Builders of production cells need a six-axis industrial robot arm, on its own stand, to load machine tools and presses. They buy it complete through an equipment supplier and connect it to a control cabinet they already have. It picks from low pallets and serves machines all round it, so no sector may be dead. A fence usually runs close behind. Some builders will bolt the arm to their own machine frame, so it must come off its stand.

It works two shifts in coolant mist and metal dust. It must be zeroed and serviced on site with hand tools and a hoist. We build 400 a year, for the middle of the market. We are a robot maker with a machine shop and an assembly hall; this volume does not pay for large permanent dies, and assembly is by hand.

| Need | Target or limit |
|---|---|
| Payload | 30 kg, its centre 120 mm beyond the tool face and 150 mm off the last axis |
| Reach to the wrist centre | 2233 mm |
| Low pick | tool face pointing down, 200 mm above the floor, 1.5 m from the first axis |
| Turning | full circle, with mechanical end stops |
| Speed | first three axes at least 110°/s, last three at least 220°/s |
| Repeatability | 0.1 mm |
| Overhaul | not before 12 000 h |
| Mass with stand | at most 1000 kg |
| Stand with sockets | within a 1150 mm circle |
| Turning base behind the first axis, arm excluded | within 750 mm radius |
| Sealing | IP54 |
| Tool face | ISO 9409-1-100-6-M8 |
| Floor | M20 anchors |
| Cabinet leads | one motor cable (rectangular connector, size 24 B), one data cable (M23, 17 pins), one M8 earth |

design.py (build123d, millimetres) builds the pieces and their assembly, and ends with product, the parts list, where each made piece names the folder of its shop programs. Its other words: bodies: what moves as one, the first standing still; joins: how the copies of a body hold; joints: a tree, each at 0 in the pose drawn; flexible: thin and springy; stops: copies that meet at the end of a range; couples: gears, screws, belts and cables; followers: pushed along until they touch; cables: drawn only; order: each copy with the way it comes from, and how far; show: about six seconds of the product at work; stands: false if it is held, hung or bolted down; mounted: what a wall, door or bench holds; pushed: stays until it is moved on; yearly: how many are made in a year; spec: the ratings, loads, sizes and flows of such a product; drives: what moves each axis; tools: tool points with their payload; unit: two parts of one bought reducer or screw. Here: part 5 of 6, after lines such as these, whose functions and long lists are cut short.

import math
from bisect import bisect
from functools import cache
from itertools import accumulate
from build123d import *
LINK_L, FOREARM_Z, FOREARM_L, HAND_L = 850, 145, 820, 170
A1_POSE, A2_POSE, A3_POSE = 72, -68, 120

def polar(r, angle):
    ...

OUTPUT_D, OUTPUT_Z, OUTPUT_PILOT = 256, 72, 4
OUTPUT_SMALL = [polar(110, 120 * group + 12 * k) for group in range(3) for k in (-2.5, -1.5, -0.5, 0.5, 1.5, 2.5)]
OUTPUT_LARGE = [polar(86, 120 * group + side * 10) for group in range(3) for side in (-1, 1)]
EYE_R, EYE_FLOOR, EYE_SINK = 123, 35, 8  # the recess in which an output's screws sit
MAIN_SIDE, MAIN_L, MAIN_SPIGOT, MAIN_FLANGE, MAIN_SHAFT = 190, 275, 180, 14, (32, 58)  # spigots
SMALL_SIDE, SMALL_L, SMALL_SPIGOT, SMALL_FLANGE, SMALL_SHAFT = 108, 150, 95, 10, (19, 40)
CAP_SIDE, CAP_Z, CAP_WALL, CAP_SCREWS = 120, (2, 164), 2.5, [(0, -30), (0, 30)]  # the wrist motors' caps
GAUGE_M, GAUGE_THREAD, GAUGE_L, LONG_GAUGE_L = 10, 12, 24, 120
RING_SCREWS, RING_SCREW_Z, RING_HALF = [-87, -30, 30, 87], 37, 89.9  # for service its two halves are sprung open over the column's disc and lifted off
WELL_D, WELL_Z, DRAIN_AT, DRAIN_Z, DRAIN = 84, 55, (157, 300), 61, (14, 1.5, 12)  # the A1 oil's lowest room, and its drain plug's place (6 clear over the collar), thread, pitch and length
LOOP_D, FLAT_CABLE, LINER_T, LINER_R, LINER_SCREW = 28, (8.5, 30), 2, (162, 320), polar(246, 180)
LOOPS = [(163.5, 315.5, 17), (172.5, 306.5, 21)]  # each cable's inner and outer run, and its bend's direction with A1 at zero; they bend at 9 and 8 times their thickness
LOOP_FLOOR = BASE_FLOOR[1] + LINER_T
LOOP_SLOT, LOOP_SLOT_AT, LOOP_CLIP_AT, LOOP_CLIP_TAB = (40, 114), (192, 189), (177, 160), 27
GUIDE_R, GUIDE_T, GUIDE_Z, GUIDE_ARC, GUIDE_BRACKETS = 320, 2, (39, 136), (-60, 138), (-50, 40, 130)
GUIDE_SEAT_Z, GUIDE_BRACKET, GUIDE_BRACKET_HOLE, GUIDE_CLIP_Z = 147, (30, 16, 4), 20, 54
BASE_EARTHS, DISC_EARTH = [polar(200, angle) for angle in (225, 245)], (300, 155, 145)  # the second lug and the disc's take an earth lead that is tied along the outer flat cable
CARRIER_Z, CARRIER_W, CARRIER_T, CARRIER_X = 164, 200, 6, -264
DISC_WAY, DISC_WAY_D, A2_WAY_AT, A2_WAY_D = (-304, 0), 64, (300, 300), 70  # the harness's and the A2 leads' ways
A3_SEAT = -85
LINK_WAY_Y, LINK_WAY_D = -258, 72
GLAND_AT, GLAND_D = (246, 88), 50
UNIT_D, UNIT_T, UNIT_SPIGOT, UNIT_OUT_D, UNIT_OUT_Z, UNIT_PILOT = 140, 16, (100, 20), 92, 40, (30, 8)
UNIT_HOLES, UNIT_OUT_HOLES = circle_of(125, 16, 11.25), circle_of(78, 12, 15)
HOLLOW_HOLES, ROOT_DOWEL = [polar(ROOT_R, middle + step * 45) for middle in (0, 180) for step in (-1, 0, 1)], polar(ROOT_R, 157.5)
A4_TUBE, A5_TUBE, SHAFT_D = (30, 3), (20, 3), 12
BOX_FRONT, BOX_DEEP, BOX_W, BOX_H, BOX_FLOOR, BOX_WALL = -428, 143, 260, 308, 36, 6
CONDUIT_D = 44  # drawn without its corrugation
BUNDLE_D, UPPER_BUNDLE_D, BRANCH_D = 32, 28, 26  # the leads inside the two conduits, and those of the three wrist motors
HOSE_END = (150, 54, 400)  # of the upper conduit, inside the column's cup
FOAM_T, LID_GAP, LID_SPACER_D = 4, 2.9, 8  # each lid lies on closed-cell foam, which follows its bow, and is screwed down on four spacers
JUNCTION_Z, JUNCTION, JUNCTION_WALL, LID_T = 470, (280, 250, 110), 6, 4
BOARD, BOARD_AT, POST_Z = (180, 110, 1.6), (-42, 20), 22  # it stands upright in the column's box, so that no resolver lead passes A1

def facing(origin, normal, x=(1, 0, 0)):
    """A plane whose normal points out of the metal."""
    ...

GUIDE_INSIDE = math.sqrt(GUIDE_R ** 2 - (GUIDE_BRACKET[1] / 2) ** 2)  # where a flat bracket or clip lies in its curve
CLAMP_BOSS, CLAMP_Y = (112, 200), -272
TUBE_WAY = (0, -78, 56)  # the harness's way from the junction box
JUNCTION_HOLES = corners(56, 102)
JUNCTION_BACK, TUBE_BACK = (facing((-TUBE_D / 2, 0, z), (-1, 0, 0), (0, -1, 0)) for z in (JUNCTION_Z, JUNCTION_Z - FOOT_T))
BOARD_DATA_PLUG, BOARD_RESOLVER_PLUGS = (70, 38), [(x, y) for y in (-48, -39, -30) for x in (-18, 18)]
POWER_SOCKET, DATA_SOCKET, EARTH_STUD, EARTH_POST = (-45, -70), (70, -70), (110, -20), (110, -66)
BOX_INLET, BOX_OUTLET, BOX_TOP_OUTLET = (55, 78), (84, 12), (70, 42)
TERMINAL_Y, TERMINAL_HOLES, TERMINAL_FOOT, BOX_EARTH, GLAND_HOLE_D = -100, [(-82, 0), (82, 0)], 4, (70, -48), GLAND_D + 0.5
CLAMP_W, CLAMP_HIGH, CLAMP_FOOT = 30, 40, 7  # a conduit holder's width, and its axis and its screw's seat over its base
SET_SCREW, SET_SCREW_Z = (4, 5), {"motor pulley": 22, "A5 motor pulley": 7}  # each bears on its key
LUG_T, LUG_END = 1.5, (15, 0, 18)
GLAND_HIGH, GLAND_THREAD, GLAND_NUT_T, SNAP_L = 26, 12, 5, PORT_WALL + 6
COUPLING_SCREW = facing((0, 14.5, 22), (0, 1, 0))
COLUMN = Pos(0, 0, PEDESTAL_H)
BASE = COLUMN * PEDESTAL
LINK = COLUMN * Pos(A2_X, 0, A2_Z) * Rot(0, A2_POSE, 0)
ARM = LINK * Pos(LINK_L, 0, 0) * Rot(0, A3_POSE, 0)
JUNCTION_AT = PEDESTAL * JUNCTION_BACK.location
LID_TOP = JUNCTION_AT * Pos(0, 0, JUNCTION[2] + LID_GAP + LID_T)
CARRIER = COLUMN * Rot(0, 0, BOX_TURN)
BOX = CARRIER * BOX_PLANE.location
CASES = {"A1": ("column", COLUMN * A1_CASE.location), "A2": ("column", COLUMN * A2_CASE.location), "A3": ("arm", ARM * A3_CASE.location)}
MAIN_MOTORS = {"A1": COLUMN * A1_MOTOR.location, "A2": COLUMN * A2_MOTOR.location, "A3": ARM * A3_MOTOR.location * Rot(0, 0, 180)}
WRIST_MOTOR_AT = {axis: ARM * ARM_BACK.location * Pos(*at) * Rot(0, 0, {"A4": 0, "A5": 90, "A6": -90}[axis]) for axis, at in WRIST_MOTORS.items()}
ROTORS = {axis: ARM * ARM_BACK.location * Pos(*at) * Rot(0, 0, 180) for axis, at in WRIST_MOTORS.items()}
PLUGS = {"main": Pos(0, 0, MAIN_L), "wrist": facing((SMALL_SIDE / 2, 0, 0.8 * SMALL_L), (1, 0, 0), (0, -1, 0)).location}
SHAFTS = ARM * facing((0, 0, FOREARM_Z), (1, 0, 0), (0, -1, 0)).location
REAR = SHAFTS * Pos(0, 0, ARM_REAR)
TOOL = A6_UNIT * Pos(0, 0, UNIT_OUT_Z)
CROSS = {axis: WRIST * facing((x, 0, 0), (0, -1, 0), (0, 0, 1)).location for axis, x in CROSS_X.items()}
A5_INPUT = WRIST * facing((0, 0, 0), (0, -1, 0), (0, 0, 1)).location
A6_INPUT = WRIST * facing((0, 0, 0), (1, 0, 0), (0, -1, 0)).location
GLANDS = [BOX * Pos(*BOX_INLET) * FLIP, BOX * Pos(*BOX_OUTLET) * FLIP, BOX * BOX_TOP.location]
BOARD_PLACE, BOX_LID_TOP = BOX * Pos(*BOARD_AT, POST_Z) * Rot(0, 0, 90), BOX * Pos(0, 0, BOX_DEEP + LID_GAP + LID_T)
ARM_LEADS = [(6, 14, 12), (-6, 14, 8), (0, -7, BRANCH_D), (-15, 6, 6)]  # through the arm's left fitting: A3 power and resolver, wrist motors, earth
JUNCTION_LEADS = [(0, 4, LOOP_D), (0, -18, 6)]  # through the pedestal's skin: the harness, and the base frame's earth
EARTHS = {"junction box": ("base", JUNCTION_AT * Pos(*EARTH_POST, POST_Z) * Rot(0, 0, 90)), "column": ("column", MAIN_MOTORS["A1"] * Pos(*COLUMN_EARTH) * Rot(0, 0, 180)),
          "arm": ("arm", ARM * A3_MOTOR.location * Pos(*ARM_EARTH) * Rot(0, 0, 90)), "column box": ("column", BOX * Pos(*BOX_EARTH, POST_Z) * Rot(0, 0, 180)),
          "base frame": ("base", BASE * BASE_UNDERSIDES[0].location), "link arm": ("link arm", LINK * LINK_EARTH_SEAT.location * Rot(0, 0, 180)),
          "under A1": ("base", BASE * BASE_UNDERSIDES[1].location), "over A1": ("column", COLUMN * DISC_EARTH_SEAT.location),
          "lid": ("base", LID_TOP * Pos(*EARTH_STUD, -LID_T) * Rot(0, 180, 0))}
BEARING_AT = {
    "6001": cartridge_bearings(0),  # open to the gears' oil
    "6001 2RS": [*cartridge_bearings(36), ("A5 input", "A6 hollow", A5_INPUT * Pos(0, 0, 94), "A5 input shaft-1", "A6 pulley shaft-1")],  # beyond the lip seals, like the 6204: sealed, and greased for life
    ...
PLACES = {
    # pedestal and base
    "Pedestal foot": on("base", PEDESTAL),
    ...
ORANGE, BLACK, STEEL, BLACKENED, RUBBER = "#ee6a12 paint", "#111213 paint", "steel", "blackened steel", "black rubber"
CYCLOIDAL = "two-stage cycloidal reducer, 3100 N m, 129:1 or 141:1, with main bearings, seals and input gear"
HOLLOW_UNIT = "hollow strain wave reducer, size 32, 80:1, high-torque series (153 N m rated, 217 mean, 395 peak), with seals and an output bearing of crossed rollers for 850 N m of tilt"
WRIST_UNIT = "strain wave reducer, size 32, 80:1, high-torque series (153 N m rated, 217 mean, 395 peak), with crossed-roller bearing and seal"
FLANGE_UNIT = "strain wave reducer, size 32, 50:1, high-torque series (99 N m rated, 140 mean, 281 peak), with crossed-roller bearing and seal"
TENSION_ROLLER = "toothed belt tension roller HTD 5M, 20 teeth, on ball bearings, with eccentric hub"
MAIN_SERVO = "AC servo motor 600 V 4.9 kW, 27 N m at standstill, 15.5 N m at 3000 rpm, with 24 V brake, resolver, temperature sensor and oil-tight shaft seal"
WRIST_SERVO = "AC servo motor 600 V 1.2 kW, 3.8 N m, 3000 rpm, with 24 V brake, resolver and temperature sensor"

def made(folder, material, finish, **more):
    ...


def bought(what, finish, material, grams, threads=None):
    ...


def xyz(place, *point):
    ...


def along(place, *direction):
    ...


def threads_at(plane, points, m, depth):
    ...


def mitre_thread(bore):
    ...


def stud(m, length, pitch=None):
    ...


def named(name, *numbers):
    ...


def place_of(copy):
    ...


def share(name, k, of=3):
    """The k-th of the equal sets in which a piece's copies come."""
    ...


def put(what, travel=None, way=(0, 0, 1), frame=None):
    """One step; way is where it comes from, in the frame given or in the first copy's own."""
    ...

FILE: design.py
def each(what, travel, way=(0, 0, 1)):
    return [put(copy, travel, way) for copy in what]


def group(name, steps, frame, travel, way=(0, 0, 1)):
    return [{"group": name, "steps": steps}, put("@" + name, travel, way, frame)]


def bearing(name, k):
    return [f"Bearing {name} inner ring-{k}", f"Bearing {name} outer ring-{k}"]


def key(copy):
    return put(copy, 8)


def end_screw(k, travel=15):
    return [put(f"End washer-{k}", travel), put(f"M4 lock washer-{k}", travel), put(f"End screw-{k}", travel + 10)]


def belt_on(copy):
    return {"put": [copy], "in_place": "wound"}


def mitre(copy, screw, travel=30):
    return [put(copy, travel, DOWN), put(f"Gear set screw-{screw}", 10)]


def earth(k, travel):
    return [put(f"Earth lug-{k}", travel), put(f"Earth screw-{k}", travel)]


DOWN = (0, 0, -1)


def motor(size, k):
    return [f"{size} motor {part}-{k}" for part in ("case", "stator", "rotor", "brake", "resolver", "plugs")]


def main_drive(k):
    """Reducer, motor, and the screw that holds the input gear on the motor's shaft."""
    gear, screw = (f"Input gear-{k + 1}", f"Gear screw-{k + 1}") if k < 2 else ("Long input gear-1", "Long gear screw-1")
    parts = [f"{name}-{k + 1}" for name in ("Reducer case", "Reducer seal", "Case ring", "Reducer output", "Output ring")]
    parts += [*named("Reducer bearing", k + 1, k + 4), *named("Reducer disc", k + 1, k + 4), *share("Reducer crank", k), gear]
    return [put(parts, 260), put(share("Case screw", k), 120), put(f"Motor ring-{k + 1}", 20), put([*motor("Main", k + 1), f"Main motor seal-{k + 1}"], 340), put(share("Main motor screw", k), 320), put(screw, 230), put(named("Oil plug", 2 * k + 1, 2 * k + 2), 320)]


def output_screws(k):
    return [put(share("Output screw", k), 230), put(share("Large output screw", k), 230)]


def bevel_set(k, frame):
    """A cartridge with its seals, shaft, bearings, keys and gear, and the screws that hold it."""
    steps = [put(f"Solid cartridge-{k}"), put(f"Cross shaft seal-{k}", 20), put(f"Cartridge ring-{k}", 30, DOWN), put(bearing("6001", k), 12, DOWN), put(f"Bevel shaft-{k}", 70), put(bearing("6001 2RS", k), 50), key(f"Key-{2 * k - 1}"), *mitre(f"Mitre gear-{k}", k),
             *end_screw(2 * k - 1), put(f"Hub spacer-{k}", 45), key(f"Key-{2 * k}")]
    return [*group(f"bevel set {k}", steps, frame, 120), put(share("Cartridge screw", k - 1), 60)]


def wrist_unit(k, name, generator):
    return [put([f"{name} case-1", f"{name} output-1", f"{generator}-1", f"{name} ring-1"], 60), put(share("Unit screw", k - 1, 2), 50)]


# Cap screws are tightened as class 10.9 in iron and steel, and as class 8.8 in aluminium; the A356 castings come in temper T6.
# They, the end screws and the set screws are set with thread locker.
HEAD_STEPS = [
    put("Head-1"), put("Notch pin-5", 10), *bevel_set(3, A6_INPUT), *wrist_unit(2, "A6 unit", "A6 wave generator"), *end_screw(6, 45), put("End cap-2", 20),
    *group("flange", [put("Tool flange-1"), put("Notch pin-6", 10)], TOOL, 30), put(named("Flange screw"), 40), *wrist_unit(1, "Wrist unit", "Wave generator"),
    put("Gauge holder-1", 20), put(named("Gauge holder screw"), 30), put("Gauge-4", 30), put(named("Oil plug", 9, 10, 11, 12), 20),
]
# The A5 input shaft stands between a bearing in the pulley shaft and one in the reducer's output; its spacer is picked to leave it 0.1 of end play.
# The cheek screws follow only when centring pin and trunnion hold the head on its axis.
# The A6 bar's bearings push its gear along until the second lies flush with the nose; the gear's set screw is tightened last.
# Each hollow shaft is pressed into its outer bearing while a tube can back the inner ring through the cartridge; seal and second bearing then follow over the gear's end.
WRIST_STEPS = [
    put("Fork-1"), *each(named("Wrist buffer"), 12),
    *group("head", HEAD_STEPS, A6_INPUT, 180),
    *group("A5 input", [put("A5 input shaft-1"), key("Key-7")], A5_INPUT, 200),
    put("Hub spacer-4", 70), put(bearing("6901", 3), 60),
    put(bearing("6815", 1), 70), *end_screw(10, 30), *end_screw(11, 30),
    *group("trunnion", [put("Trunnion-1"), put("Cartridge ring-4", 30, DOWN), put(bearing("6204", 1), 20), put("A6 pulley shaft-1", 80), put("Trunnion seal-1", 65, DOWN), put(bearing("6804", 3), 35, DOWN), key("Tube key-1"),
                        *mitre("Hollow mitre gear-2", 6), put("A5 input seal-1", 20), put(bearing("6001 2RS", 4), 12)], A5_INPUT, 120),
    put(share("Long cartridge screw", 1, 2), 70), *end_screw(7, 55), put("End cap-1", 50), put("Centring pin-1", 45), put(named("Cheek screw"), 50), key("Key-8"), put("A5 input pulley-1", 25), *end_screw(8), put("Gauge-3", 40),
    put("End shim-1", 240, DOWN),
    *group("A6 bar", [put("A6 bar-1"), key("Key-9"), put("Mitre gear-4", 50), put(bearing("6901", 1), 25), put("Inner spacer-1", 20), put("Outer spacer-1", 20), put(bearing("6901", 2), 12), *end_screw(9), put("Gear set screw-4", 10)], SHAFTS, 240, DOWN),
    put("Lock screw-1", 100),
    *group("A5 tube", [put("Hollow cartridge-1"), put("Cartridge ring-5", 30, DOWN), put(bearing("6804", 2), 12), put("A5 tube-1", 85, DOWN), put("Circlip 20-1", 690, DOWN), put("Trunnion seal-2", 70, DOWN), put(bearing("6804", 1), 35, DOWN),
                       put("Steady bush-1", 340), put("A6 bar seal-1", 10, DOWN), key("Tube key-3"), *mitre("Hollow mitre gear-1", 5), put("Circlip 20-2", 10)], SHAFTS, 790, DOWN),
    put(share("Long cartridge screw", 0, 2), 40),
    *bevel_set(1, CROSS["A5"]), *bevel_set(2, CROSS["A6"]), put("Cross pulley-2", 35), *end_screw(4), put("Cross pulley-1", 35, DOWN), *end_screw(2),
    belt_on("A6 wrist belt-1"), belt_on("A5 wrist belt-1"),
    put(["Tension roller hub-1", "Tension roller-1"], 40), put("Roller screw-1", 40), put("Roller spacer-1", 40), put(["Tension roller hub-2", "Tension roller-2"], 40), put("Long roller screw-1", 50),
    put("Cover gasket-1", 60), put("Wrist cover-1", 40, (0, -1, 0)), put(named("Cover screw"), 40), put("Cover cap-1", 15),
    *group("A4 drive", [put(["A4 unit case-1", "A4 unit output-1", "A4 wave generator-1", "Root seal-1", *named("A4 unit ring")]), put("Notch pin-4", 10),
                        *group("A4 tube", [put("A4 tube-1"), put("A5 tube seal-1", 10, DOWN), key("Tube key-2")], SHAFTS, 50, DOWN),
                        put("Circlip 30-2", 40), put(bearing("6006", 1), 600, DOWN), put("Circlip 30-1", 600, DOWN)], SHAFTS, 760, DOWN),
    put(named("A4 output screw"), 80),
    *group("root", [put("Wrist root-1"), put("Root dowel-1", 50, DOWN)], SHAFTS, 720, DOWN), put(named("A4 case screw"), 45), put("A4 tube seal-1", 640),
    put("Gauge-2", 30), *each(named("Oil plug", 7, 8, 13, 14), 20),
]
# The A5 pulley is pressed into its first bearing while a tube can back the inner ring through the A4 pulley; the second bearing follows, on a mandrel that bears on both its rings.
REAR_STEPS = [
    put("A4 tube pulley-1"), put(bearing("6807", 1), 12, DOWN), put("A5 tube pulley-1", 60, DOWN), put(bearing("6807", 2), 65), put("Circlip 35-1", 55),
    *group("sleeve", [put("Bearing plate-1"), put(bearing("6811", 1), 12, DOWN)], REAR, 85), put(bearing("6811", 2), 45), put("Circlip 55-1", 40), put("A4 drive bush-1", 30),
]


def wrist_motor(k, axis, hub, way):
    return [*group(f"{axis} motor", [put(motor("Wrist", k + 1)), put(hub, 50, way), put(f"Set screw-{k + 1}", 15)], ROTORS[axis], 80), put(share("Wrist motor screw", k), 180)]


# The wrist goes in before the motors, while the pulleys turn freely and can be reached through the motors' bores to find the splines.
ARM_STEPS = [
    put("Arm housing-1"), *group("rear pulleys", REAR_STEPS, SHAFTS, 140, DOWN), *group("wrist", WRIST_STEPS, SHAFTS, 640), put(named("Root screw"), 100),
    *wrist_motor(0, "A4", "Motor pulley-1", DOWN), *wrist_motor(1, "A5", "A5 motor pulley-1", DOWN), belt_on("A4 motor belt-1"), belt_on("A5 motor belt-1"), *wrist_motor(2, "A6", "A6 coupling-1", (0, 0, 1)),
    *each(named("Motor cap"), 190), put(named("Cap screw"), 40), *each(named("Belt plug") + named("Arm gland"), 25), put("Arm insert-1", 55), put("Bundle bush-2", 45), *each(named("Buffer", 3, 4), 15), put("Long gauge-2", 130),
    *main_drive(2), *earth(3, 30),
]
BOX_STEPS = [
    put("Column box-1"), *each(named("Gland"), 20), *each(named("Gland nut", 1, 2), 160), {"put": ["Gland nut-3"], "path": [along(place_of("Gland nut-3"), 0, 0, 14), along(BOX, 0, 0, 150)]},
    put("Gland insert-1", 50), put("Bundle bush-1", 45), put("Upper bundle bush-1", 45), *earth(4, 140),
    put("Terminal block-1", 140), put(named("Box screw"), 140), put("Resolver board-1", 140), put(named("Board screw"), 140),
    put("Box carrier-1", 30, DOWN), put(named("Box foot screw"), 25),
]
BASE_STEPS = [
    put("Base frame-1"), put("Drain plug-1", 20), *earth(5, 30), *earth(7, 30), put("Notch pin-1", 10), put("Loop liner-1", 110), put("Liner washer-1", 30), put("Liner screw-1", 30),
    *each(named("Crash buffer"), 15), put("Hose clip-1", 50), put("M6 lock washer-4", 30), put("Clip screw-1", 30), put("Trailing ring-1", 80),
]
GUIDE_STEPS = [
    put("Loop guide-1"), *each(named("Guide bracket"), 20, (-1, 0, 0)), *each(named("Guide screw", 1, 2, 3), 25), *each(named("Guide nut", 1, 2, 3), 20),
]
# Sealant closes the base ring's lower edge and its two seams; it is cut for service. On site the pedestal's foot is levelled and bedded in grout or sealant.
ORDER = [
    put("Pedestal foot-1"), put("Pedestal tube-1", 30), put("Pedestal top-1", 30), put("Base dowel-1", 30), put("Sword pin-1", 30),
    *group("column", [put("Column-1"), *main_drive(0), *earth(2, 60), *earth(8, 30), *group("guide", GUIDE_STEPS, COLUMN, 110, DOWN),
                      put(named("M6 lock washer", 1, 2, 3), 120), put(named("Guide bracket screw"), 120), put(named("Keeper sleeve"), 60), put(named("Keeper screw"), 60),
                      put("Hose clip-2", 100, DOWN, COLUMN), put("Guide screw-4", 25), {"put": ["Guide nut-4"], "path": [along(place_of("Guide nut-4"), 0, 0, 45), along(COLUMN, 0, 0, -100)]},
                      *group("base frame", BASE_STEPS, BASE, 160, DOWN), *output_screws(0)], BASE, 60),
    *(step for half, lip in zip(named("Base ring"), named("Ring seal")) for step in group(f"ring {half[-1]}", [put(half), put(lip, 20)], place_of(half), 380, (*polar(1, RING_HALF), 0))), *(step for pair in zip(named("M5 lock washer"), named("Ring screw")) for step in each(pair, 20)),
    put(named("Base washer"), 10), put(named("Base bolt"), 55), put("Gauge-1", 40), put("Long gauge-1", 130),
    *main_drive(1), put("Stop block-1", 30), put(named("Stop screw"), 90), *each(named("Buffer", 1, 2), 15),
    *group("link arm", [put("Link arm-1"), *each(named("Grommet"), 50), *each(named("Notch pin", 2, 3), 10), *earth(6, 60)], LINK, 120, (0, -1, 0)), *output_screws(1),
    *group("arm", ARM_STEPS, ARM, 120, (0, 1, 0)), *output_screws(2),
    *group("column box", BOX_STEPS, CARRIER, 40), put(named("M8 lock washer", 1, 2, 3, 4), 40), put(named("Carrier screw"), 40), put("Harness bush-1", 20), put("Lead bush-1", 50),
    put("Box gasket-1", 20), put(share("Lid spacer", 1, 2), 20), put("Column box lid-1", 20), put(named("Box lid screw"), 20), put("Conduit clamp-1", 20), put("Clamp screw-1", 90),
    *group("holder", [put("Conduit bracket-1"), put("Conduit clamp-2", 20), put("Holder screw-1", 90), put("Holder nut-1", 20)], COLUMN, 240), put(named("M8 lock washer", 5, 6), 240), put(named("Bracket screw"), 240),
    put("Junction box-1", 30), put(named("Junction screw"), 130), put("Junction bush-1", 130), *earth(1, 110), put("Lid gasket-1", 20), put(share("Lid spacer", 0, 2), 20),
    *group("lid", [put("Junction lid-1"), put("Motor socket-1", 25), put("Data socket-1", 25), put(named("Socket screw"), 45), put("Earth lug-9", 20), put("Earth stud-1", 35), put("M8 lock washer-7", 30), put("Earth nut-1", 30)], LID_TOP, 30), put(named("Lid screw"), 20),
]

PRESSED = [
    *zip(named("Ring seal"), named("Base ring")),
    ("Base dowel-1", "Pedestal top-1"), ("Sword pin-1", "Pedestal top-1"), ("Root dowel-1", "Wrist root-1"), ("A4 drive bush-1", "A4 tube pulley-1"), ("Centring pin-1", "Fork-1"),
    *zip(named("End cap"), ("Wrist unit output-1", "A6 unit output-1")), ("Cover cap-1", "Wrist cover-1"), *zip(named("Cross shaft seal"), named("Solid cartridge")),
    ("A4 tube seal-1", "Wrist root-1"), ("A5 tube seal-1", "A4 tube-1"), ("A6 bar seal-1", "A5 tube-1"), *zip(named("Trunnion seal"), ("Trunnion-1", "Hollow cartridge-1")), ("A5 input seal-1", "A6 pulley shaft-1"),
    ("Junction bush-1", "Junction box-1"), ("Harness bush-1", "Box carrier-1"), ("Gland insert-1", "Gland-1"), ("Lead bush-1", "Column-1"), ("Arm insert-1", "Arm gland-2"),
    *zip(named("Bundle bush"), ("Gland-2", "Arm gland-1")), ("Upper bundle bush-1", "Gland-3"), *((grommet, "Link arm-1") for grommet in named("Grommet")),
    # the bearings' k5 and N7 seats; shoulders, circlips and end screws take the thrust
    *((ring, mate) for name, rows in BEARING_AT.items() for k, row in enumerate(rows, 1) for ring, mate in zip(bearing(name, k), row[3:]) if mate),
]
BODIES = {"base": []}
for piece_name, spots in PLACES.items():
    for number, (body_name, _) in enumerate(spots, 1):
        BODIES.setdefault(body_name, []).append(f"{piece_name}-{number}")


def hinge(name, parent, child, place, way=(0, 0, 1), travel=None):
    return {"name": name, "type": "hinge", "on": parent, "moves": child, "at": xyz(place, 0, 0, 0), "axis": along(place, *way), **({"range": travel} if travel else {})}


def belt(follows, drive, follower, driver, copy):
    return {"follows": follows, "drive": drive, "between": [follower, driver], "belt": copy}


def drive(joint, size, k, rated, peak, speed, **more):
    return {"joint": joint, "by": [f"{size} motor stator-{k}", f"{size} motor rotor-{k}"], "rated": rated, "peak": peak, "speed": speed, "brake": True, **more}


def cable(d, *runs, finish="black rubber"):
    """Runs of (body, frame, points); a point is (x, y, z), or (x, y, z, direction) at the ends."""
    spots = [(body, frame, p) for body, frame, *points in runs for p in points]
    at = [Vector(xyz(frame, *p[:3])) for _, frame, p in spots]
    heading = lambda k: [round(v, 4) for v in ((at[k + 1] - at[k]).normalized() + (at[k] - at[k - 1]).normalized()).normalized()]
    return {"d": d, "finish": finish, "through": [[body, list(at[k]), along(frame, *p[3]) if len(p) > 3 else heading(k)] for k, (body, frame, p) in enumerate(spots)]}


def plug(axis, k):
    """Where a lead enters a motor's power (0) or resolver (1) plug, as a run of a cable."""
    if axis in MAIN_MOTORS:
        return CASES[axis][0], MAIN_MOTORS[axis] * PLUGS["main"], (-52, 38 * k - 19, 36, X)
    return "arm", WRIST_MOTOR_AT[axis] * PLUGS["wrist"], (32 * k - 16, 52, 25, (0, -1, 0))


def round_a1(r, angle, z, way=None):
    """A point of the loop that takes up the turning of A1; way 1 runs anticlockwise there."""
    return (*polar(r, angle), z, *([(*polar(way, angle + 90), 0)] if way else []))


def lug(name, arrives=True):
    """The end of an earth lead."""
    return *EARTHS[name], (*LUG_END, DOWN if arrives else Z)


def earth_lead(*runs):
    return cable(6, *runs, finish="green plastic")


def lower_hose():
    """From the junction box up the pedestal and through the base frame's floor to its clip."""
    (x, y, _), (r, angle), z = JUNCTION_LEADS[0], LOOP_SLOT_AT, LOOP_FLOOR + LOOP_D / 2 + 2
    rise = polar(r, angle + 11)
    return cable(LOOP_D, ("base", JUNCTION_AT, (x, TUBE_WAY[1] + y, HOSE_STUB, DOWN), (x, TUBE_WAY[1] + y, -30, DOWN)),
                 ("base", BASE, (*rise, -200, Z), (*rise, -45, Z), round_a1(r - 12, angle - 19, z, -1), *(round_a1(LOOP_CLIP_AT[0], LOOP_CLIP_AT[1] - past, z, -1) for past in (0, 4))))


def upper_hose():
    """From its clip on the guide through the column's disc into the box."""
    return cable(LOOP_D, ("column", COLUMN, *(round_a1(GUIDE_HOSE_R, GUIDE_BRACKETS[-1] + past, GUIDE_CLIP_Z, 1) for past in (-3, 0, 17))),
                 ("column", CARRIER, (*DISC_WAY, GUIDE_CLIP_Z + 92, Z), (*DISC_WAY, CARRIER_Z + 10, Z)), ("column", BOX, (*BOX_INLET, -26, Z), (*BOX_INLET, HOSE_STUB, Z)))


def loop(k, z):
    """A flat cable's way between the clips, as two runs: back along the hub, round the bend and along the guide."""
    inner, outer, zero = LOOPS[k]
    turn, middle = zero + A1_POSE * outer / (inner + outer), (inner + outer) / 2
    bend = Vector(polar(middle, turn)) + polar(outer - middle, turn - 90)
    return (("base", BASE, *(round_a1(inner, angle, z, -1) for angle in (135, 100, turn)), (bend.X, bend.Y, z, (*polar(1, turn), 0)), *(round_a1(outer, angle, z, 1) for angle in (turn, 95, 125))),
            ("column", COLUMN, *(round_a1(outer, angle, z, 1) for angle in (80, 110))))


def flat_cable(k):
    thick, high = FLAT_CABLE
    side = (k - 0.5) * (thick + 0.5)
    return cable(thick, ("base", BASE, round_a1(LOOP_CLIP_AT[0] + side, LOOP_CLIP_AT[1] - 4, LOOP_FLOOR + LOOP_D / 2 + 2, -1)), *loop(k, LOOP_FLOOR + high / 2),
                 ("column", COLUMN, round_a1(GUIDE_HOSE_R - side, GUIDE_BRACKETS[-1] - 3, GUIDE_CLIP_Z, 1)))


def a1_earth_lead():
    (r, angle), z = LOOP_SLOT_AT, LOOP_FLOOR + FLAT_CABLE[1] + 3
    rise = polar(r + 6, angle + 14.5)
    return earth_lead(lug("under A1", False), ("base", BASE, round_a1(r + 8, angle + 36, -75, -1), (*rise, -20, Z), (*rise, 25, Z), *(round_a1(LOOPS[0][0] + out, at, z, -1) for out, at in ((8, angle - 2), (0, LOOP_CLIP_AT[1])))),
                      *loop(0, z), ("column", COLUMN, round_a1(DISC_EARTH[0], GUIDE_BRACKETS[-1], z + 22, 1)), lug("over A1"))


def leads(axis, start, *between):
    """A motor's power and resolver leads, side by side: between are points of the frame that carries it, each with the way from the first lead to the second."""
    body, frame = ("column", COLUMN) if axis in ("A1", "A2") else ("arm", ARM)
    apart = lambda p, way, k: (*(Vector(p[:3]) + Vector(way) * (12 * k - 6)), *p[3:])
    return [cable(d, (body, frame, *(apart(p, way, k) for p, way in (start, *between))), plug(axis, k)) for k, d in enumerate((12 if axis in MAIN_MOTORS else 9, 8))]


X, Y, Z, BACK, RIGHT = (1, 0, 0), (0, 1, 0), (0, 0, 1), (-1, 0, 0), (0, -1, 0)
SOCKET_BACK, HOSE_STUB, BRANCH_END = JUNCTION[2] + LID_GAP + LID_T - 14, 24, (-180, 250, 40)
GUIDE_HOSE_R = GUIDE_INSIDE - LOOP_D / 2 - 2
HOSE_START, TERMINALS_Z = (JUNCTION_LEADS[0][0], TUBE_WAY[1] + JUNCTION_LEADS[0][1], HOSE_STUB), POST_Z + 40
WEAR_RINGS = [(425, -334, 150, (0.97, 0, 0.243)), (-40, 54, 598, (0.94, 0, 0.34))]  # where the conduits are sleeved
RESOLVER_TIE = (0, -39, 44)  # over the board, where the six resolver leads come together
# round the column, through the link arm, and over the elbow
TO_ARM = [
    ("column", BOX, (*BOX_OUTLET, -4, DOWN)),
    ("column", COLUMN, (-310, -55, 203), (-215, -205, 203), (-60, -302, 202), (CLAMP_BOSS[0], CLAMP_Y - 40, CLAMP_BOSS[1], X), (285, -322, 165), WEAR_RINGS[0]),
    ("link arm", LINK, (-15, -306, 10), (EYE_R + 8, LINK_WAY_Y, 0, X), (LINK_L - EYE_R - 8, LINK_WAY_Y, 0, X)),
    ("arm", ARM, (52, -325, 68), (175, -265, 124), (GLAND_AT[0], A3_SEAT - 4, GLAND_AT[1], Y)),
]
EARTH_BRANCH = (EYE_R - 8, LINK_WAY_Y, 0)  # where the link arm's earth lead leaves the bundle
TOP_OUTLET = ("column", GLANDS[2], (0, 0, 4, Z))
BUNDLE_ENDS = [(*BOX_OUTLET, 36), (BOX_TOP_OUTLET[0], BOX_H / 2 - 26, BOX_TOP_OUTLET[1])]
A1_BRANCH = (-235, 54, 561)
TO_A1 = [(-425, 54, 452), (-345, 54, 528), (*A1_BRANCH, (0.97, 0, 0.243))]
TO_A2 = [TO_A1[-1], WEAR_RINGS[1], (50, 54, 618), (135, 54, 530), (*HOSE_END[:2], HOSE_END[2] + CLAMP_W, DOWN), (*HOSE_END, DOWN)]
CABLES = [
    # the lower hose, and at both ends of the harness the 31 cores for motors, brakes and earth, and the data cable
    lower_hose(),
    cable(20, ("base", JUNCTION_AT, (*POWER_SOCKET, SOCKET_BACK, DOWN), (*HOSE_START, DOWN))),
    cable(8, ("base", JUNCTION_AT, (*DATA_SOCKET, SOCKET_BACK, DOWN), (*HOSE_START, DOWN))),
    cable(20, ("column", BOX, (*BOX_INLET, HOSE_STUB, Z), (30, 0, 122, RIGHT), (0, TERMINAL_Y + 7, TERMINALS_Z, DOWN))),
    cable(8, ("column", BOX, (*BOX_INLET, HOSE_STUB, Z), (-10, 86, 84, BACK)), ("column", BOARD_PLACE, (*BOARD_DATA_PLUG, 9, DOWN))),
    earth_lead(lug("lid", False), ("base", JUNCTION_AT, (60, -40, 55, BACK), (-10, -50, 60, BACK), (*POWER_SOCKET, SOCKET_BACK, Z))),
    earth_lead(lug("lid", False), lug("junction box")),
    earth_lead(lug("junction box", False), ("base", JUNCTION_AT, (55, -85, 70, BACK), *((JUNCTION_LEADS[1][0], TUBE_WAY[1] + JUNCTION_LEADS[1][1], z, DOWN) for z in (20, -30))), lug("base frame")),
    earth_lead(("column", BOX, (68, TERMINAL_Y + 7, TERMINALS_Z, Z), (62, -70, 88, Y)), lug("column box")),
    *(cable(5, ("column", BOARD_PLACE, (x, y, 8, Z), (*RESOLVER_TIE, Z))) for x, y in BOARD_RESOLVER_PLUGS),
    # from the terminals and from the board into each of the two bundles
    cable(20, ("column", BOX, (40, TERMINAL_Y - 7, TERMINALS_Z, Z), (66, -46, 118, Y), (*BUNDLE_ENDS[0], DOWN))),
    cable(14, ("column", BOARD_PLACE, (*RESOLVER_TIE, Z)), ("column", BOX, (42, 16, 100, X), (*BUNDLE_ENDS[0], DOWN))),
    cable(16, ("column", BOX, (-40, TERMINAL_Y - 7, TERMINALS_Z, Z), (-30, -30, 124, Y), (10, 70, 104), (*BUNDLE_ENDS[1], Y))),
    cable(10, ("column", BOARD_PLACE, (*RESOLVER_TIE, Z)), ("column", BOX, (14, 70, 88), (*BUNDLE_ENDS[1], Y))),
    # the conduit to the arm, and in it the bundle for A3 to A6
    cable(CONDUIT_D, *TO_ARM),
    cable(BUNDLE_D, ("column", BOX, (*BUNDLE_ENDS[0], DOWN)), *TO_ARM[:2], ("link arm", LINK, TO_ARM[2][2], (*EARTH_BRANCH, X))),
    cable(BUNDLE_D, ("link arm", LINK, (*EARTH_BRANCH, X), TO_ARM[2][-1]), TO_ARM[3], ("arm", ARM, (GLAND_AT[0], 0, GLAND_AT[1], Y))),
    earth_lead(("link arm", LINK, (*EARTH_BRANCH, (-0.6, 0.8, 0))), lug("link arm")),
    # the conduit over the A1 motor into the column, and in it the bundle for A1 and A2
    cable(CONDUIT_D, TOP_OUTLET, ("column", COLUMN, *TO_A1, *TO_A2[1:])),
    cable(UPPER_BUNDLE_D, ("column", BOX, (*BUNDLE_ENDS[1], Y)), TOP_OUTLET, ("column", COLUMN, *TO_A1)),
    cable(20, ("column", COLUMN, *TO_A2)),
    *(cable(CONDUIT_D + 12, ("column", COLUMN, *((*(Vector(at) + Vector(way) * s), way) for s in (-14, 14)))) for *at, way in WEAR_RINGS),
    *leads("A1", ((*A1_BRANCH, (0.95, -0.3, 0)), Y)),
    earth_lead(("column", COLUMN, (*A1_BRANCH, (0.4, 0, -0.917)), (-165, 50, 412)), lug("column")),
    *leads("A2", ((*HOSE_END, DOWN), X), ((225, 56, A2_WAY_AT[1] + 5), Z), ((A2_WAY_AT[0], 140, A2_WAY_AT[1], Y), Z), ((A2_WAY_AT[0], 198, A2_WAY_AT[1], Y), Z), ((360, 305, 270), Z)),
    *leads("A3", ((GLAND_AT[0], 0, GLAND_AT[1] - 5, Y), BACK), *(((GLAND_AT[0], y, GLAND_AT[1] - ARM_LEADS[0][1], Y), BACK) for y in (60, 125)), ((215, 290, 84), BACK), ((70, 396, 130, BACK), Z)),
    cable(BRANCH_D, ("arm", ARM, (GLAND_AT[0], 0, GLAND_AT[1], Y), *((GLAND_AT[0], y, GLAND_AT[1] - ARM_LEADS[2][1], Y) for y in (60, 125)), (150, 228, 118), (-60, 243, 118), (*BRANCH_END, BACK))),  # to the wrist motors
    earth_lead(("arm", ARM, (GLAND_AT[0], 0, GLAND_AT[1], Y), *((GLAND_AT[0] + ARM_LEADS[3][0], y, GLAND_AT[1] - ARM_LEADS[3][1], Y) for y in (60, 120)), (176, 160, 63, (-0.91, 0, -0.41))), lug("arm")),
    *leads("A4", ((*BRANCH_END, BACK), Z), ((-226, 150, 5, RIGHT), Z)),
    *leads("A5", ((*BRANCH_END, BACK), Y), ((-238, 190, 50), Y)),
    *leads("A6", ((*BRANCH_END, BACK), Y), ((-262, 234, 110, Z), BACK), ((-262, 226, 200), BACK), ((-262, 120, 232, RIGHT), BACK)),
    # across A1: the main motors' phases and the earth core in the outer flat cable, the other cores and the screened data pairs in the inner one
    flat_cable(0), flat_cable(1), a1_earth_lead(), upper_hose(),
]


product = {
    "name": "Six-axis industrial robot, 30 kg, shelf build on a pedestal",
    "yearly": 400,
    "pieces": {
        "Pedestal foot": made("pedestal_foot", "mild steel S235", ORANGE),
        "Pedestal tube": made("pedestal_tube", "mild steel S235", BLACK, threads=threads_at(TUBE_BACK, JUNCTION_HOLES, 6, 13)),
        "Pedestal top": made("pedestal_top", "mild steel S235", BLACK),
        "Base frame": made("base_frame", "ductile iron", ORANGE),
        "Base ring": made("base_ring", "steel DC01", "#15161a paint"),
        "Ring seal": bought("push-on edge seal for 2 mm sheet, NBR on a steel core, with a lip 15 high, 1062 long", RUBBER, "rubber NBR", 150),
        "Ring screw": {"bought": "ISO7380 M5x12", "finish": BLACKENED},

        "Base dowel": {"bought": "ISO2338 12x40"},
        "Sword pin": bought("sword-type locating pin, head 12 x 20, shank 8 x 20, hardened", STEEL, "bearing steel 100Cr6", 20),
        "Base washer": {"bought": "ISO7089 M20"},
        "Base bolt": {"bought": "ISO4017 M20x50"},
        "Drain plug": bought("magnetic taper plug M14 x 1.5, with sealant", "zinc steel", "steel C45", 11, stud(DRAIN[0], DRAIN[2], DRAIN[1])),
        "Junction box": made("junction_box", "aluminium A356", BLACK),
        "Junction screw": {"bought": "ISO4762 M6x20"},
        "Resolver board": made("resolver_board", "FR4", "green plastic"),
        "Board screw": {"bought": "ISO4762 M3x8"},
        "Lid gasket": made("lid_gasket", "foam", RUBBER),
        "Lid spacer": bought("spacer ring 5.3 x 8 x 2.9", "zinc steel", "free-cutting steel 11SMnPb30", 0.64),
        "Junction lid": made("junction_lid", "steel DC01", BLACK),
        "Lid screw": {"bought": "ISO4762 M5x16"},
        "Motor socket": bought("motor cable socket, Han 24 B modular, 690 V 40 A, keyed", "grey paint", "aluminium A380", 400),
        "Data socket": bought("data cable socket, M23, 17 pins, 60 V 7 A, keyed", "nickel", "zinc", 70),
        "Socket screw": {"bought": "ISO4762 M4x10"},
        "Earth stud": {"bought": "ISO4017 M8x25"},
        "Earth nut": {"bought": "ISO4032 M8"},
        "Earth lug": bought("angled ring lug M8, 10 mm2, with toothed face", "tin", "copper", 6),
        "Earth screw": {"bought": "ISO4762 M8x12"},
        "Column": made("column", "ductile iron", ORANGE),
        "Link arm": made("link_arm", "ductile iron", ORANGE),
        "Arm housing": made("arm_housing", "aluminium A356", ORANGE),
        "Wrist root": made("wrist_root", "aluminium 6061-T6", ORANGE),
        "Fork": made("fork", "aluminium A356", ORANGE),
        "Cover gasket": made("cover_gasket", "rubber NBR", RUBBER),
        "Wrist cover": made("wrist_cover", "aluminium A356", ORANGE),
        "Head": made("head", "aluminium A356", ORANGE),
        "Tool flange": made("tool_flange", "alloy steel 42CrMo4", BLACKENED),
        "Reducer case": bought(CYCLOIDAL, ORANGE, "alloy steel 42CrMo4", 12800),
        "Reducer bearing": bought(CYCLOIDAL, STEEL, "bearing steel 100Cr6", 1900),
        "Reducer seal": bought(CYCLOIDAL, RUBBER, "rubber FKM", 90),
        "Case ring": bought(CYCLOIDAL, RUBBER, "rubber NBR", 8),
        "Reducer output": bought(CYCLOIDAL, STEEL, "alloy steel 42CrMo4", 17000, threads_at(Plane.XY.offset(OUTPUT_Z), OUTPUT_SMALL, 10, 22) + threads_at(Plane.XY.offset(OUTPUT_Z), OUTPUT_LARGE, 14, 27)),
        "Output ring": bought(CYCLOIDAL, RUBBER, "rubber NBR", 7),
        "Reducer disc": bought(CYCLOIDAL, STEEL, "bearing steel 100Cr6", 2600),
        "Reducer crank": bought(CYCLOIDAL, STEEL, "case-hardening steel 16MnCr5", 900),
        "Input gear": bought(CYCLOIDAL, STEEL, "case-hardening steel 16MnCr5", 900),
        "Long input gear": bought(CYCLOIDAL, STEEL, "case-hardening steel 16MnCr5", 1300),
        "Gear screw": {"bought": "ISO4762 M8x100"},
        "Long gear screw": {"bought": "ISO4762 M8x200"},
        "Case screw": {"bought": "ISO4762 M12x45", "finish": ORANGE},
        "Output screw": {"bought": "ISO4762 M10x45", "finish": ORANGE},
        "Large output screw": {"bought": "ISO4762 M14x50", "finish": ORANGE},
        "Main motor case": bought(MAIN_SERVO, "#2b2d31 paint", "aluminium A380", 7500),
        "Main motor stator": bought(MAIN_SERVO, "copper", "copper", 9500),
        "Main motor rotor": bought(MAIN_SERVO, STEEL, "steel C45", 5500, threads_at(facing((0, 0, -MAIN_SHAFT[1]), (0, 0, -1)), [(0, 0)], 8, 34)),
        "Main motor brake": bought(MAIN_SERVO, BLACKENED, "steel C45", 2200),
        "Main motor resolver": bought(MAIN_SERVO, "brass", "copper", 300),
        "Main motor seal": bought(MAIN_SERVO, RUBBER, "rubber FKM", 9),
        "Main motor plugs": bought(MAIN_SERVO, "nickel", "zinc", 300),
        "Main motor screw": {"bought": "ISO4762 M12x30", "finish": BLACKENED},
        "Wrist motor case": bought(WRIST_SERVO, "#2b2d31 paint", "aluminium A380", 1900, threads_at(Plane.XY.offset(SMALL_L), CAP_SCREWS, 4, 10)),
        "Wrist motor stator": bought(WRIST_SERVO, "copper", "copper", 2400),
        "Wrist motor rotor": bought(WRIST_SERVO, STEEL, "steel C45", 1300),
        "Wrist motor brake": bought(WRIST_SERVO, BLACKENED, "steel C45", 600),
        "Wrist motor resolver": bought(WRIST_SERVO, "brass", "copper", 80),
        "Wrist motor plugs": bought(WRIST_SERVO, "nickel", "zinc", 200),
        "Wrist motor screw": {"bought": "ISO4762 M8x25", "finish": BLACKENED},
        "Motor ring": {"bought": "ORING 180x2"},
        "Motor cap": made("motor_cap", "PC-ABS", "#1d1e21 plastic"),
        "Cap screw": {"bought": "ISO4762 M4x10"},
        "Oil plug": bought("magnetic oil plug M12 with sealing ring", ORANGE, "steel C45", 14, stud(12, 10)),
        "A4 tube": made("a4_tube", "steel C45", STEEL),
        "A5 tube": made("a5_tube", "steel C45", STEEL),
        "A6 bar": made("a6_bar", "steel C45", STEEL),
        "Steady bush": bought("sintered bronze bush 12 x 14 x 15, oil-filled", "brass", "sintered bronze", 4),
        "Bearing plate": made("bearing_plate", "aluminium 6061-T6", "aluminium"),
        "A4 tube pulley": made("a4_tube_pulley", "steel C45", BLACKENED),
        "A4 drive bush": made("a4_drive_bush", "steel C45", STEEL),
        "A5 tube pulley": made("a5_tube_pulley", "steel C45", BLACKENED),
        "Motor pulley": made("motor_pulley", "aluminium 7075-T6", "aluminium"),
        "A5 motor pulley": made("a5_motor_pulley", "aluminium 7075-T6", "aluminium"),
        "A6 coupling": bought("sleeve coupling, keyed bore 19 and involute-splined bore 22 x 0.5", BLACKENED, "steel C45", 160, threads_at(COUPLING_SCREW, [(0, 0)], *SET_SCREW)),
        "A4 motor belt": bought("toothed belt HTD 510-5M-12, polyurethane with steel cords", RUBBER, "rubber PU", 30),
        "A5 motor belt": bought("toothed belt HTD 430-5M-12, polyurethane with steel cords", RUBBER, "rubber PU", 25),
        "Root screw": {"bought": "ISO4762 M6x90", "finish": BLACKENED},
        "Root dowel": {"bought": "ISO2338 6x50"},
        "A4 unit case": bought(HOLLOW_UNIT, ORANGE, "alloy steel 42CrMo4", 4500, threads_at(facing((0, 0, 0), (0, 0, -1)), HOLLOW_HOLES, 6, 16)),
        "A4 unit output": bought(HOLLOW_UNIT, STEEL, "alloy steel 42CrMo4", 2400),
        "A4 wave generator": bought(HOLLOW_UNIT, STEEL, "alloy steel 42CrMo4", 500),
        "A4 unit ring": bought(HOLLOW_UNIT, RUBBER, "rubber NBR", 2),
        "A4 case screw": {"bought": "ISO4762 M6x35"},
        "A4 output screw": {"bought": "ISO4762 M6x35"},
        "Root seal": bought(HOLLOW_UNIT, RUBBER, "rubber FKM", 30),
        "Wrist unit case": bought(WRIST_UNIT, ORANGE, "alloy steel 42CrMo4", 1700),
        "Wrist unit output": bought(WRIST_UNIT, STEEL, "alloy steel 42CrMo4", 1300, threads_at(Plane.XY.offset(UNIT_OUT_Z), UNIT_OUT_HOLES, 6, 16)),
        "Wave generator": bought(WRIST_UNIT, STEEL, "alloy steel 42CrMo4", 400),
        "Wrist unit ring": bought(WRIST_UNIT, RUBBER, "rubber NBR", 1),
        "A6 unit case": bought(FLANGE_UNIT, ORANGE, "alloy steel 42CrMo4", 1700),
        "A6 unit output": bought(FLANGE_UNIT, STEEL, "alloy steel 42CrMo4", 1300, threads_at(Plane.XY.offset(UNIT_OUT_Z), UNIT_OUT_HOLES, 6, 16)),
        "A6 wave generator": bought(FLANGE_UNIT, STEEL, "alloy steel 42CrMo4", 400),
        "A6 unit ring": bought(FLANGE_UNIT, RUBBER, "rubber NBR", 1),
        "Unit screw": {"bought": "ISO4762 M5x25", "finish": ORANGE},
        "Cheek screw": {"bought": "ISO4762 M6x30", "finish": BLACKENED},
        "Centring pin": made("centring_pin", "steel C45", BLACKENED),
        "Flange screw": {"bought": "ISO4762 M6x25", "finish": BLACKENED},
        "Solid cartridge": made("solid_cartridge", "aluminium 7075-T6", "aluminium"),
        "Hollow cartridge": made("hollow_cartridge", "aluminium 7075-T6", "aluminium"),
        "Trunnion": made("trunnion", "aluminium 7075-T6", "aluminium"),
        "Cartridge screw": {"bought": "ISO4762 M5x16"},
        "Long cartridge screw": {"bought": "ISO4762 M5x20"},
        "Bevel shaft": made("bevel_shaft", "alloy steel 42CrMo4", STEEL),
        "A5 input shaft": made("a5_input_shaft", "alloy steel 42CrMo4", STEEL),
        "A6 pulley shaft": made("a6_pulley_shaft", "alloy steel 42CrMo4", STEEL),
        "Mitre gear": bought("mitre gear, module 2, 22 teeth, bore 12, hardened and ground", STEEL, "case-hardening steel 16MnCr5", 100, mitre_thread(SHAFT_D)),
        "Hollow mitre gear": bought("mitre gear, module 2, 22 teeth, bore 20, hardened and ground", STEEL, "case-hardening steel 16MnCr5", 90, mitre_thread(A5_TUBE[0])),
        "Gear set screw": {"bought": "ISO4026 M4x5"},
        "Cross pulley": made("cross_pulley", "aluminium 7075-T6", "aluminium"),
        "A5 input pulley": made("a5_input_pulley", "aluminium 7075-T6", "aluminium"),
        "A5 wrist belt": bought("toothed belt HTD 600-5M-12, polyurethane with steel cords", RUBBER, "rubber PU", 35),
        "A6 wrist belt": bought("toothed belt HTD 460-5M-12, polyurethane with steel cords, wrist", RUBBER, "rubber PU", 27),
        "Tension roller hub": bought(TENSION_ROLLER, STEEL, "steel C45", 34),
        "Tension roller": bought(TENSION_ROLLER, STEEL, "bearing steel 100Cr6", 35),
        "Roller spacer": bought("spacer sleeve 12 x 6.2 x 30", "zinc steel", "free-cutting steel 11SMnPb30", 19),
        "Roller screw": {"bought": "ISO4762 M6x20"},
        "Long roller screw": {"bought": "ISO4762 M6x50"},
        "Key": bought("parallel key DIN 6885-1, 4 x 4 x 12", STEEL, "steel C45", 1.4),
        "Tube key": bought("parallel key DIN 6885-3, 5 x 3 x 12", STEEL, "steel C45", 1.3),
        "Set screw": {"bought": "ISO4026 M4x5"},
        "Bearing 6001 inner ring": {"bought": "BEARING 6001"},
        "Bearing 6001 outer ring": {"bought": "BEARING 6001"},
        "Bearing 6001 2RS inner ring": bought("sealed ball bearing 6001", STEEL, "bearing steel 100Cr6", 7),
        "Bearing 6001 2RS outer ring": bought("sealed ball bearing 6001", STEEL, "bearing steel 100Cr6", 15),
        "Bearing 6804 inner ring": {"bought": "BEARING 6804"},
        "Bearing 6804 outer ring": {"bought": "BEARING 6804"},
        "Bearing 6204 inner ring": bought("sealed ball bearing 6204", STEEL, "bearing steel 100Cr6", 32),
        "Bearing 6204 outer ring": bought("sealed ball bearing 6204", STEEL, "bearing steel 100Cr6", 75),
        "Bearing 6901 inner ring": {"bought": "BEARING 6901"},
        "Bearing 6901 outer ring": {"bought": "BEARING 6901"},
        "Bearing 6006 inner ring": bought("sealed ball bearing 6006", STEEL, "bearing steel 100Cr6", 35),
        "Bearing 6006 outer ring": bought("sealed ball bearing 6006", STEEL, "bearing steel 100Cr6", 80),
        "Bearing 6807 inner ring": bought("sealed ball bearing 6807", STEEL, "bearing steel 100Cr6", 11),
        "Bearing 6807 outer ring": bought("sealed ball bearing 6807", STEEL, "bearing steel 100Cr6", 17),
        "Bearing 6811 inner ring": bought("sealed ball bearing 6811", STEEL, "bearing steel 100Cr6", 32),
        "Bearing 6811 outer ring": bought("sealed ball bearing 6811", STEEL, "bearing steel 100Cr6", 50),
        "Bearing 6815 inner ring": bought("sealed ball bearing 6815", STEEL, "bearing steel 100Cr6", 55),
        "Bearing 6815 outer ring": bought("sealed ball bearing 6815", STEEL, "bearing steel 100Cr6", 95),
        "End cap": bought("end cap seal 24 x 6, rubber on a steel cup", RUBBER, "rubber NBR", 5),
        "End washer": bought("washer 4.3 x 15 x 1.2, hardened", BLACKENED, "spring steel", 1.5),
        "End screw": {"bought": "ISO7380 M4x10"},
        "Hub spacer": bought("ground spacer sleeve 12 x 15.5 x 8", STEEL, "steel C45", 4.6),
        "Inner spacer": bought("bearing spacer 12 x 15 x 8", STEEL, "steel C45", 4),
        "Outer spacer": bought("bearing spacer 19 x 24 x 8", STEEL, "steel C45", 10),
        "End shim": bought("shim ring 19 x 23.6 x 1, in steps of 0.05", STEEL, "spring steel", 1.2),
        "Lock screw": {"bought": "ISO4026 M8x12"},
        "Circlip 20": {**bought("circlip DIN 471 - 20", BLACKENED, "spring steel", 1.3), "flexible": True},
        "Circlip 30": {**bought("circlip DIN 471 - 30", BLACKENED, "spring steel", 3.3), "flexible": True},
        "Circlip 35": {**bought("circlip DIN 471 - 35", BLACKENED, "spring steel", 4), "flexible": True},
        "Circlip 55": {**bought("circlip DIN 471 - 55", BLACKENED, "spring steel", 11), "flexible": True},
        "A4 tube seal": bought("shaft seal 30 x 40 x 7, FKM", RUBBER, "rubber FKM", 7),
        "A5 tube seal": bought("shaft seal 20 x 26 x 4, FKM", RUBBER, "rubber FKM", 1.8),
        "A6 bar seal": bought("shaft seal 12 x 16 x 3, FKM", RUBBER, "rubber FKM", 0.6),
        "Cross shaft seal": bought("shaft seal 15 x 24 x 5, FKM", RUBBER, "rubber FKM", 2.6),
        "Trunnion seal": bought("shaft seal 20 x 28 x 4, FKM", RUBBER, "rubber FKM", 2.2),
        "A5 input seal": bought("shaft seal 12 x 19 x 5, FKM", RUBBER, "rubber FKM", 1.6),
        "Cartridge ring": {"bought": "ORING 47x2"},
        "Cover screw": {"bought": "ISO4762 M5x20", "finish": BLACKENED},
        "Cover cap": bought("blanking plug 32, rubber", ORANGE, "rubber EPDM", 8),
        "Stop block": made("stop_block", "steel C45", BLACKENED),
        "Stop screw": {"bought": "ISO4762 M16x45", "finish": BLACKENED},
        "Buffer": bought("stop buffer 36 x 24, M8 stud", RUBBER, "polyurethane on a steel stud", 45, stud(8, 10)),
        "Crash buffer": bought("crash buffer 44 x 58, M8 stud: an aluminium tube that crushes 40 at 70 kN, under a polyurethane cap", "aluminium", "aluminium 6061-T6", 120, stud(8, 10)),
        "Wrist buffer": bought("stop buffer 24 x 9, M5 stud", RUBBER, "polyurethane on a steel stud", 10, stud(5, 5)),
        "Trailing ring": made("trailing_ring", "wear steel 450 HB", BLACKENED),
        "Keeper sleeve": bought("spacer sleeve 14 x 8.4 x 38", "zinc steel", "free-cutting steel 11SMnPb30", 29),
        "Keeper screw": {"bought": "ISO4762 M8x50"},
        "Gauge": bought("gauge cartridge M10 x 24, with sprung pin and dust cap", "zinc steel", "free-cutting steel 11SMnPb30", 22, stud(GAUGE_M, GAUGE_THREAD)),
        "Long gauge": bought("gauge cartridge M10 x 120, with sprung pin and dust cap", "zinc steel", "free-cutting steel 11SMnPb30", 58, stud(GAUGE_M, GAUGE_THREAD)),
        "Notch pin": bought("notch pin 6 x 5 for gauge cartridges, hardened", STEEL, "tool steel O1", 2.2),
        "Gauge holder": made("gauge_holder", "aluminium 6061-T6", ORANGE),
        "Gauge holder screw": {"bought": "ISO4762 M5x20", "finish": BLACKENED},
        "Box carrier": made("box_carrier", "mild steel S235", BLACK),
        "Carrier screw": {"bought": "ISO4762 M8x25", "finish": BLACKENED},
        "Column box": made("column_box", "aluminium A356", BLACK),
        "Box gasket": made("box_gasket", "foam", RUBBER),
        "Column box lid": made("column_box_lid", "steel DC01", BLACK),
        "Terminal block": bought("two-deck terminal block, 36 ways, 6 mm2, 690 V 41 A", "grey plastic", "PA6", 420),
        "Box screw": {"bought": "ISO7380 M6x12", "finish": BLACKENED},
        "Box foot screw": {"bought": "ISO7380 M6x16", "finish": BLACKENED},
        "Box lid screw": {"bought": "ISO7380 M5x16", "finish": BLACKENED},
        "Gland": bought("conduit gland NW 36, M50 x 1.5, with sealing washer", "black plastic", "PA6", 45, stud(GLAND_D, GLAND_THREAD)),
        "Gland nut": bought("lock nut M50 x 1.5", "nickel", "brass C360", 28, threads_at(Plane.XY.offset(GLAND_NUT_T), [(0, 0)], GLAND_D, GLAND_NUT_T)),
        "Arm gland": bought("conduit gland NW 36, snap-in", "black plastic", "PA6", 45),
        "Belt plug": bought("blanking plug 44, snap-in", "black plastic", "PA6", 14),
        "Grommet": bought("conduit grommet NW 36", RUBBER, "rubber EPDM", 90),
        "Junction bush": bought("split grommet 56 with strain relief, hose and one lead", RUBBER, "rubber EPDM", 55),
        "Hose clip": bought("cushioned hose clip 28, M6", "zinc steel", "galvanised steel DX51D", 22),
        "Clip screw": {"bought": "ISO4762 M6x16"},
        "Loop liner": made("loop_liner", "acetal (POM)", "black plastic"),
        "Liner washer": bought("large washer 6.4 x 18 x 1.6, ISO 7093", "zinc steel", "mild steel S235", 2.8),
        "Liner screw": {"bought": "ISO7380 M6x12"},
        "Loop guide": made("loop_guide", "steel DC01", BLACK),
        "Guide bracket": bought("angle bracket 30 x 30 x 16 x 4, for M6", "zinc steel", "mild steel S235", 26),
        "Guide bracket screw": {"bought": "ISO4762 M6x12"},
        "Guide screw": {"bought": "ISO7380 M6x16"},
        "Guide nut": {"bought": "ISO7040 M6"},
        "Harness bush": bought("split grommet 50 with strain relief, one hose", RUBBER, "rubber EPDM", 26),
        "Gland insert": bought("split gland insert 44 with strain relief, one hose", RUBBER, "rubber EPDM", 52),
        "Bundle bush": bought("split gland insert 44 with strain relief, bundle of 32", RUBBER, "rubber EPDM", 11),
        "Upper bundle bush": bought("split gland insert 44 with strain relief, bundle of 28", RUBBER, "rubber EPDM", 14),
        "Lead bush": bought("split grommet 70 with strain relief, two cables", RUBBER, "rubber EPDM", 170),
        "Arm insert": bought("split gland insert 44 with strain relief, four cables", RUBBER, "rubber EPDM", 50),
        "Conduit bracket": made("conduit_bracket", "mild steel S235", BLACK),
        "Bracket screw": {"bought": "ISO4762 M8x20"},
        "Conduit clamp": bought("conduit holder NW 36", "black plastic", "PA6", 60),
        "Clamp screw": {"bought": "ISO4762 M8x20"},
        "Holder screw": {"bought": "ISO4762 M8x25"},
        "Holder nut": {"bought": "ISO7040 M8"},
        "M4 lock washer": bought("ribbed lock washer 4.3 x 7 x 0.5", BLACKENED, "spring steel", 0.09),
        "M5 lock washer": bought("ribbed lock washer 5.3 x 9 x 0.6", BLACKENED, "spring steel", 0.2),
        "M6 lock washer": bought("ribbed lock washer 6.4 x 10 x 0.7", BLACKENED, "spring steel", 0.25),
        "M8 lock washer": bought("ribbed lock washer 8.4 x 13 x 0.8", BLACKENED, "spring steel", 0.49),
    },
    "bodies": BODIES,
    "joins": [
        ["Pedestal tube-1", "Pedestal foot-1", "weld"], ["Pedestal top-1", "Pedestal tube-1", "weld"],  # MAG fillet welds, all round
        ["Steady bush-1", "A5 tube-1", "glue"],  # retaining compound, since a drawn tube's bore scatters too much for a press fit
        ["Bearing plate-1", "Arm housing-1", "glue"],  # retaining compound
        *([pin, link, "glue"] for pin, link in zip(named("Notch pin"), ("Base frame-1", "Link arm-1", "Link arm-1", "A4 unit case-1", "Head-1", "Tool flange-1"))),
        *([copy, "Arm housing-1", "snap"] for copy in named("Belt plug") + named("Arm gland")),
        *([a, b, "press"] for a, b in PRESSED),
    ],
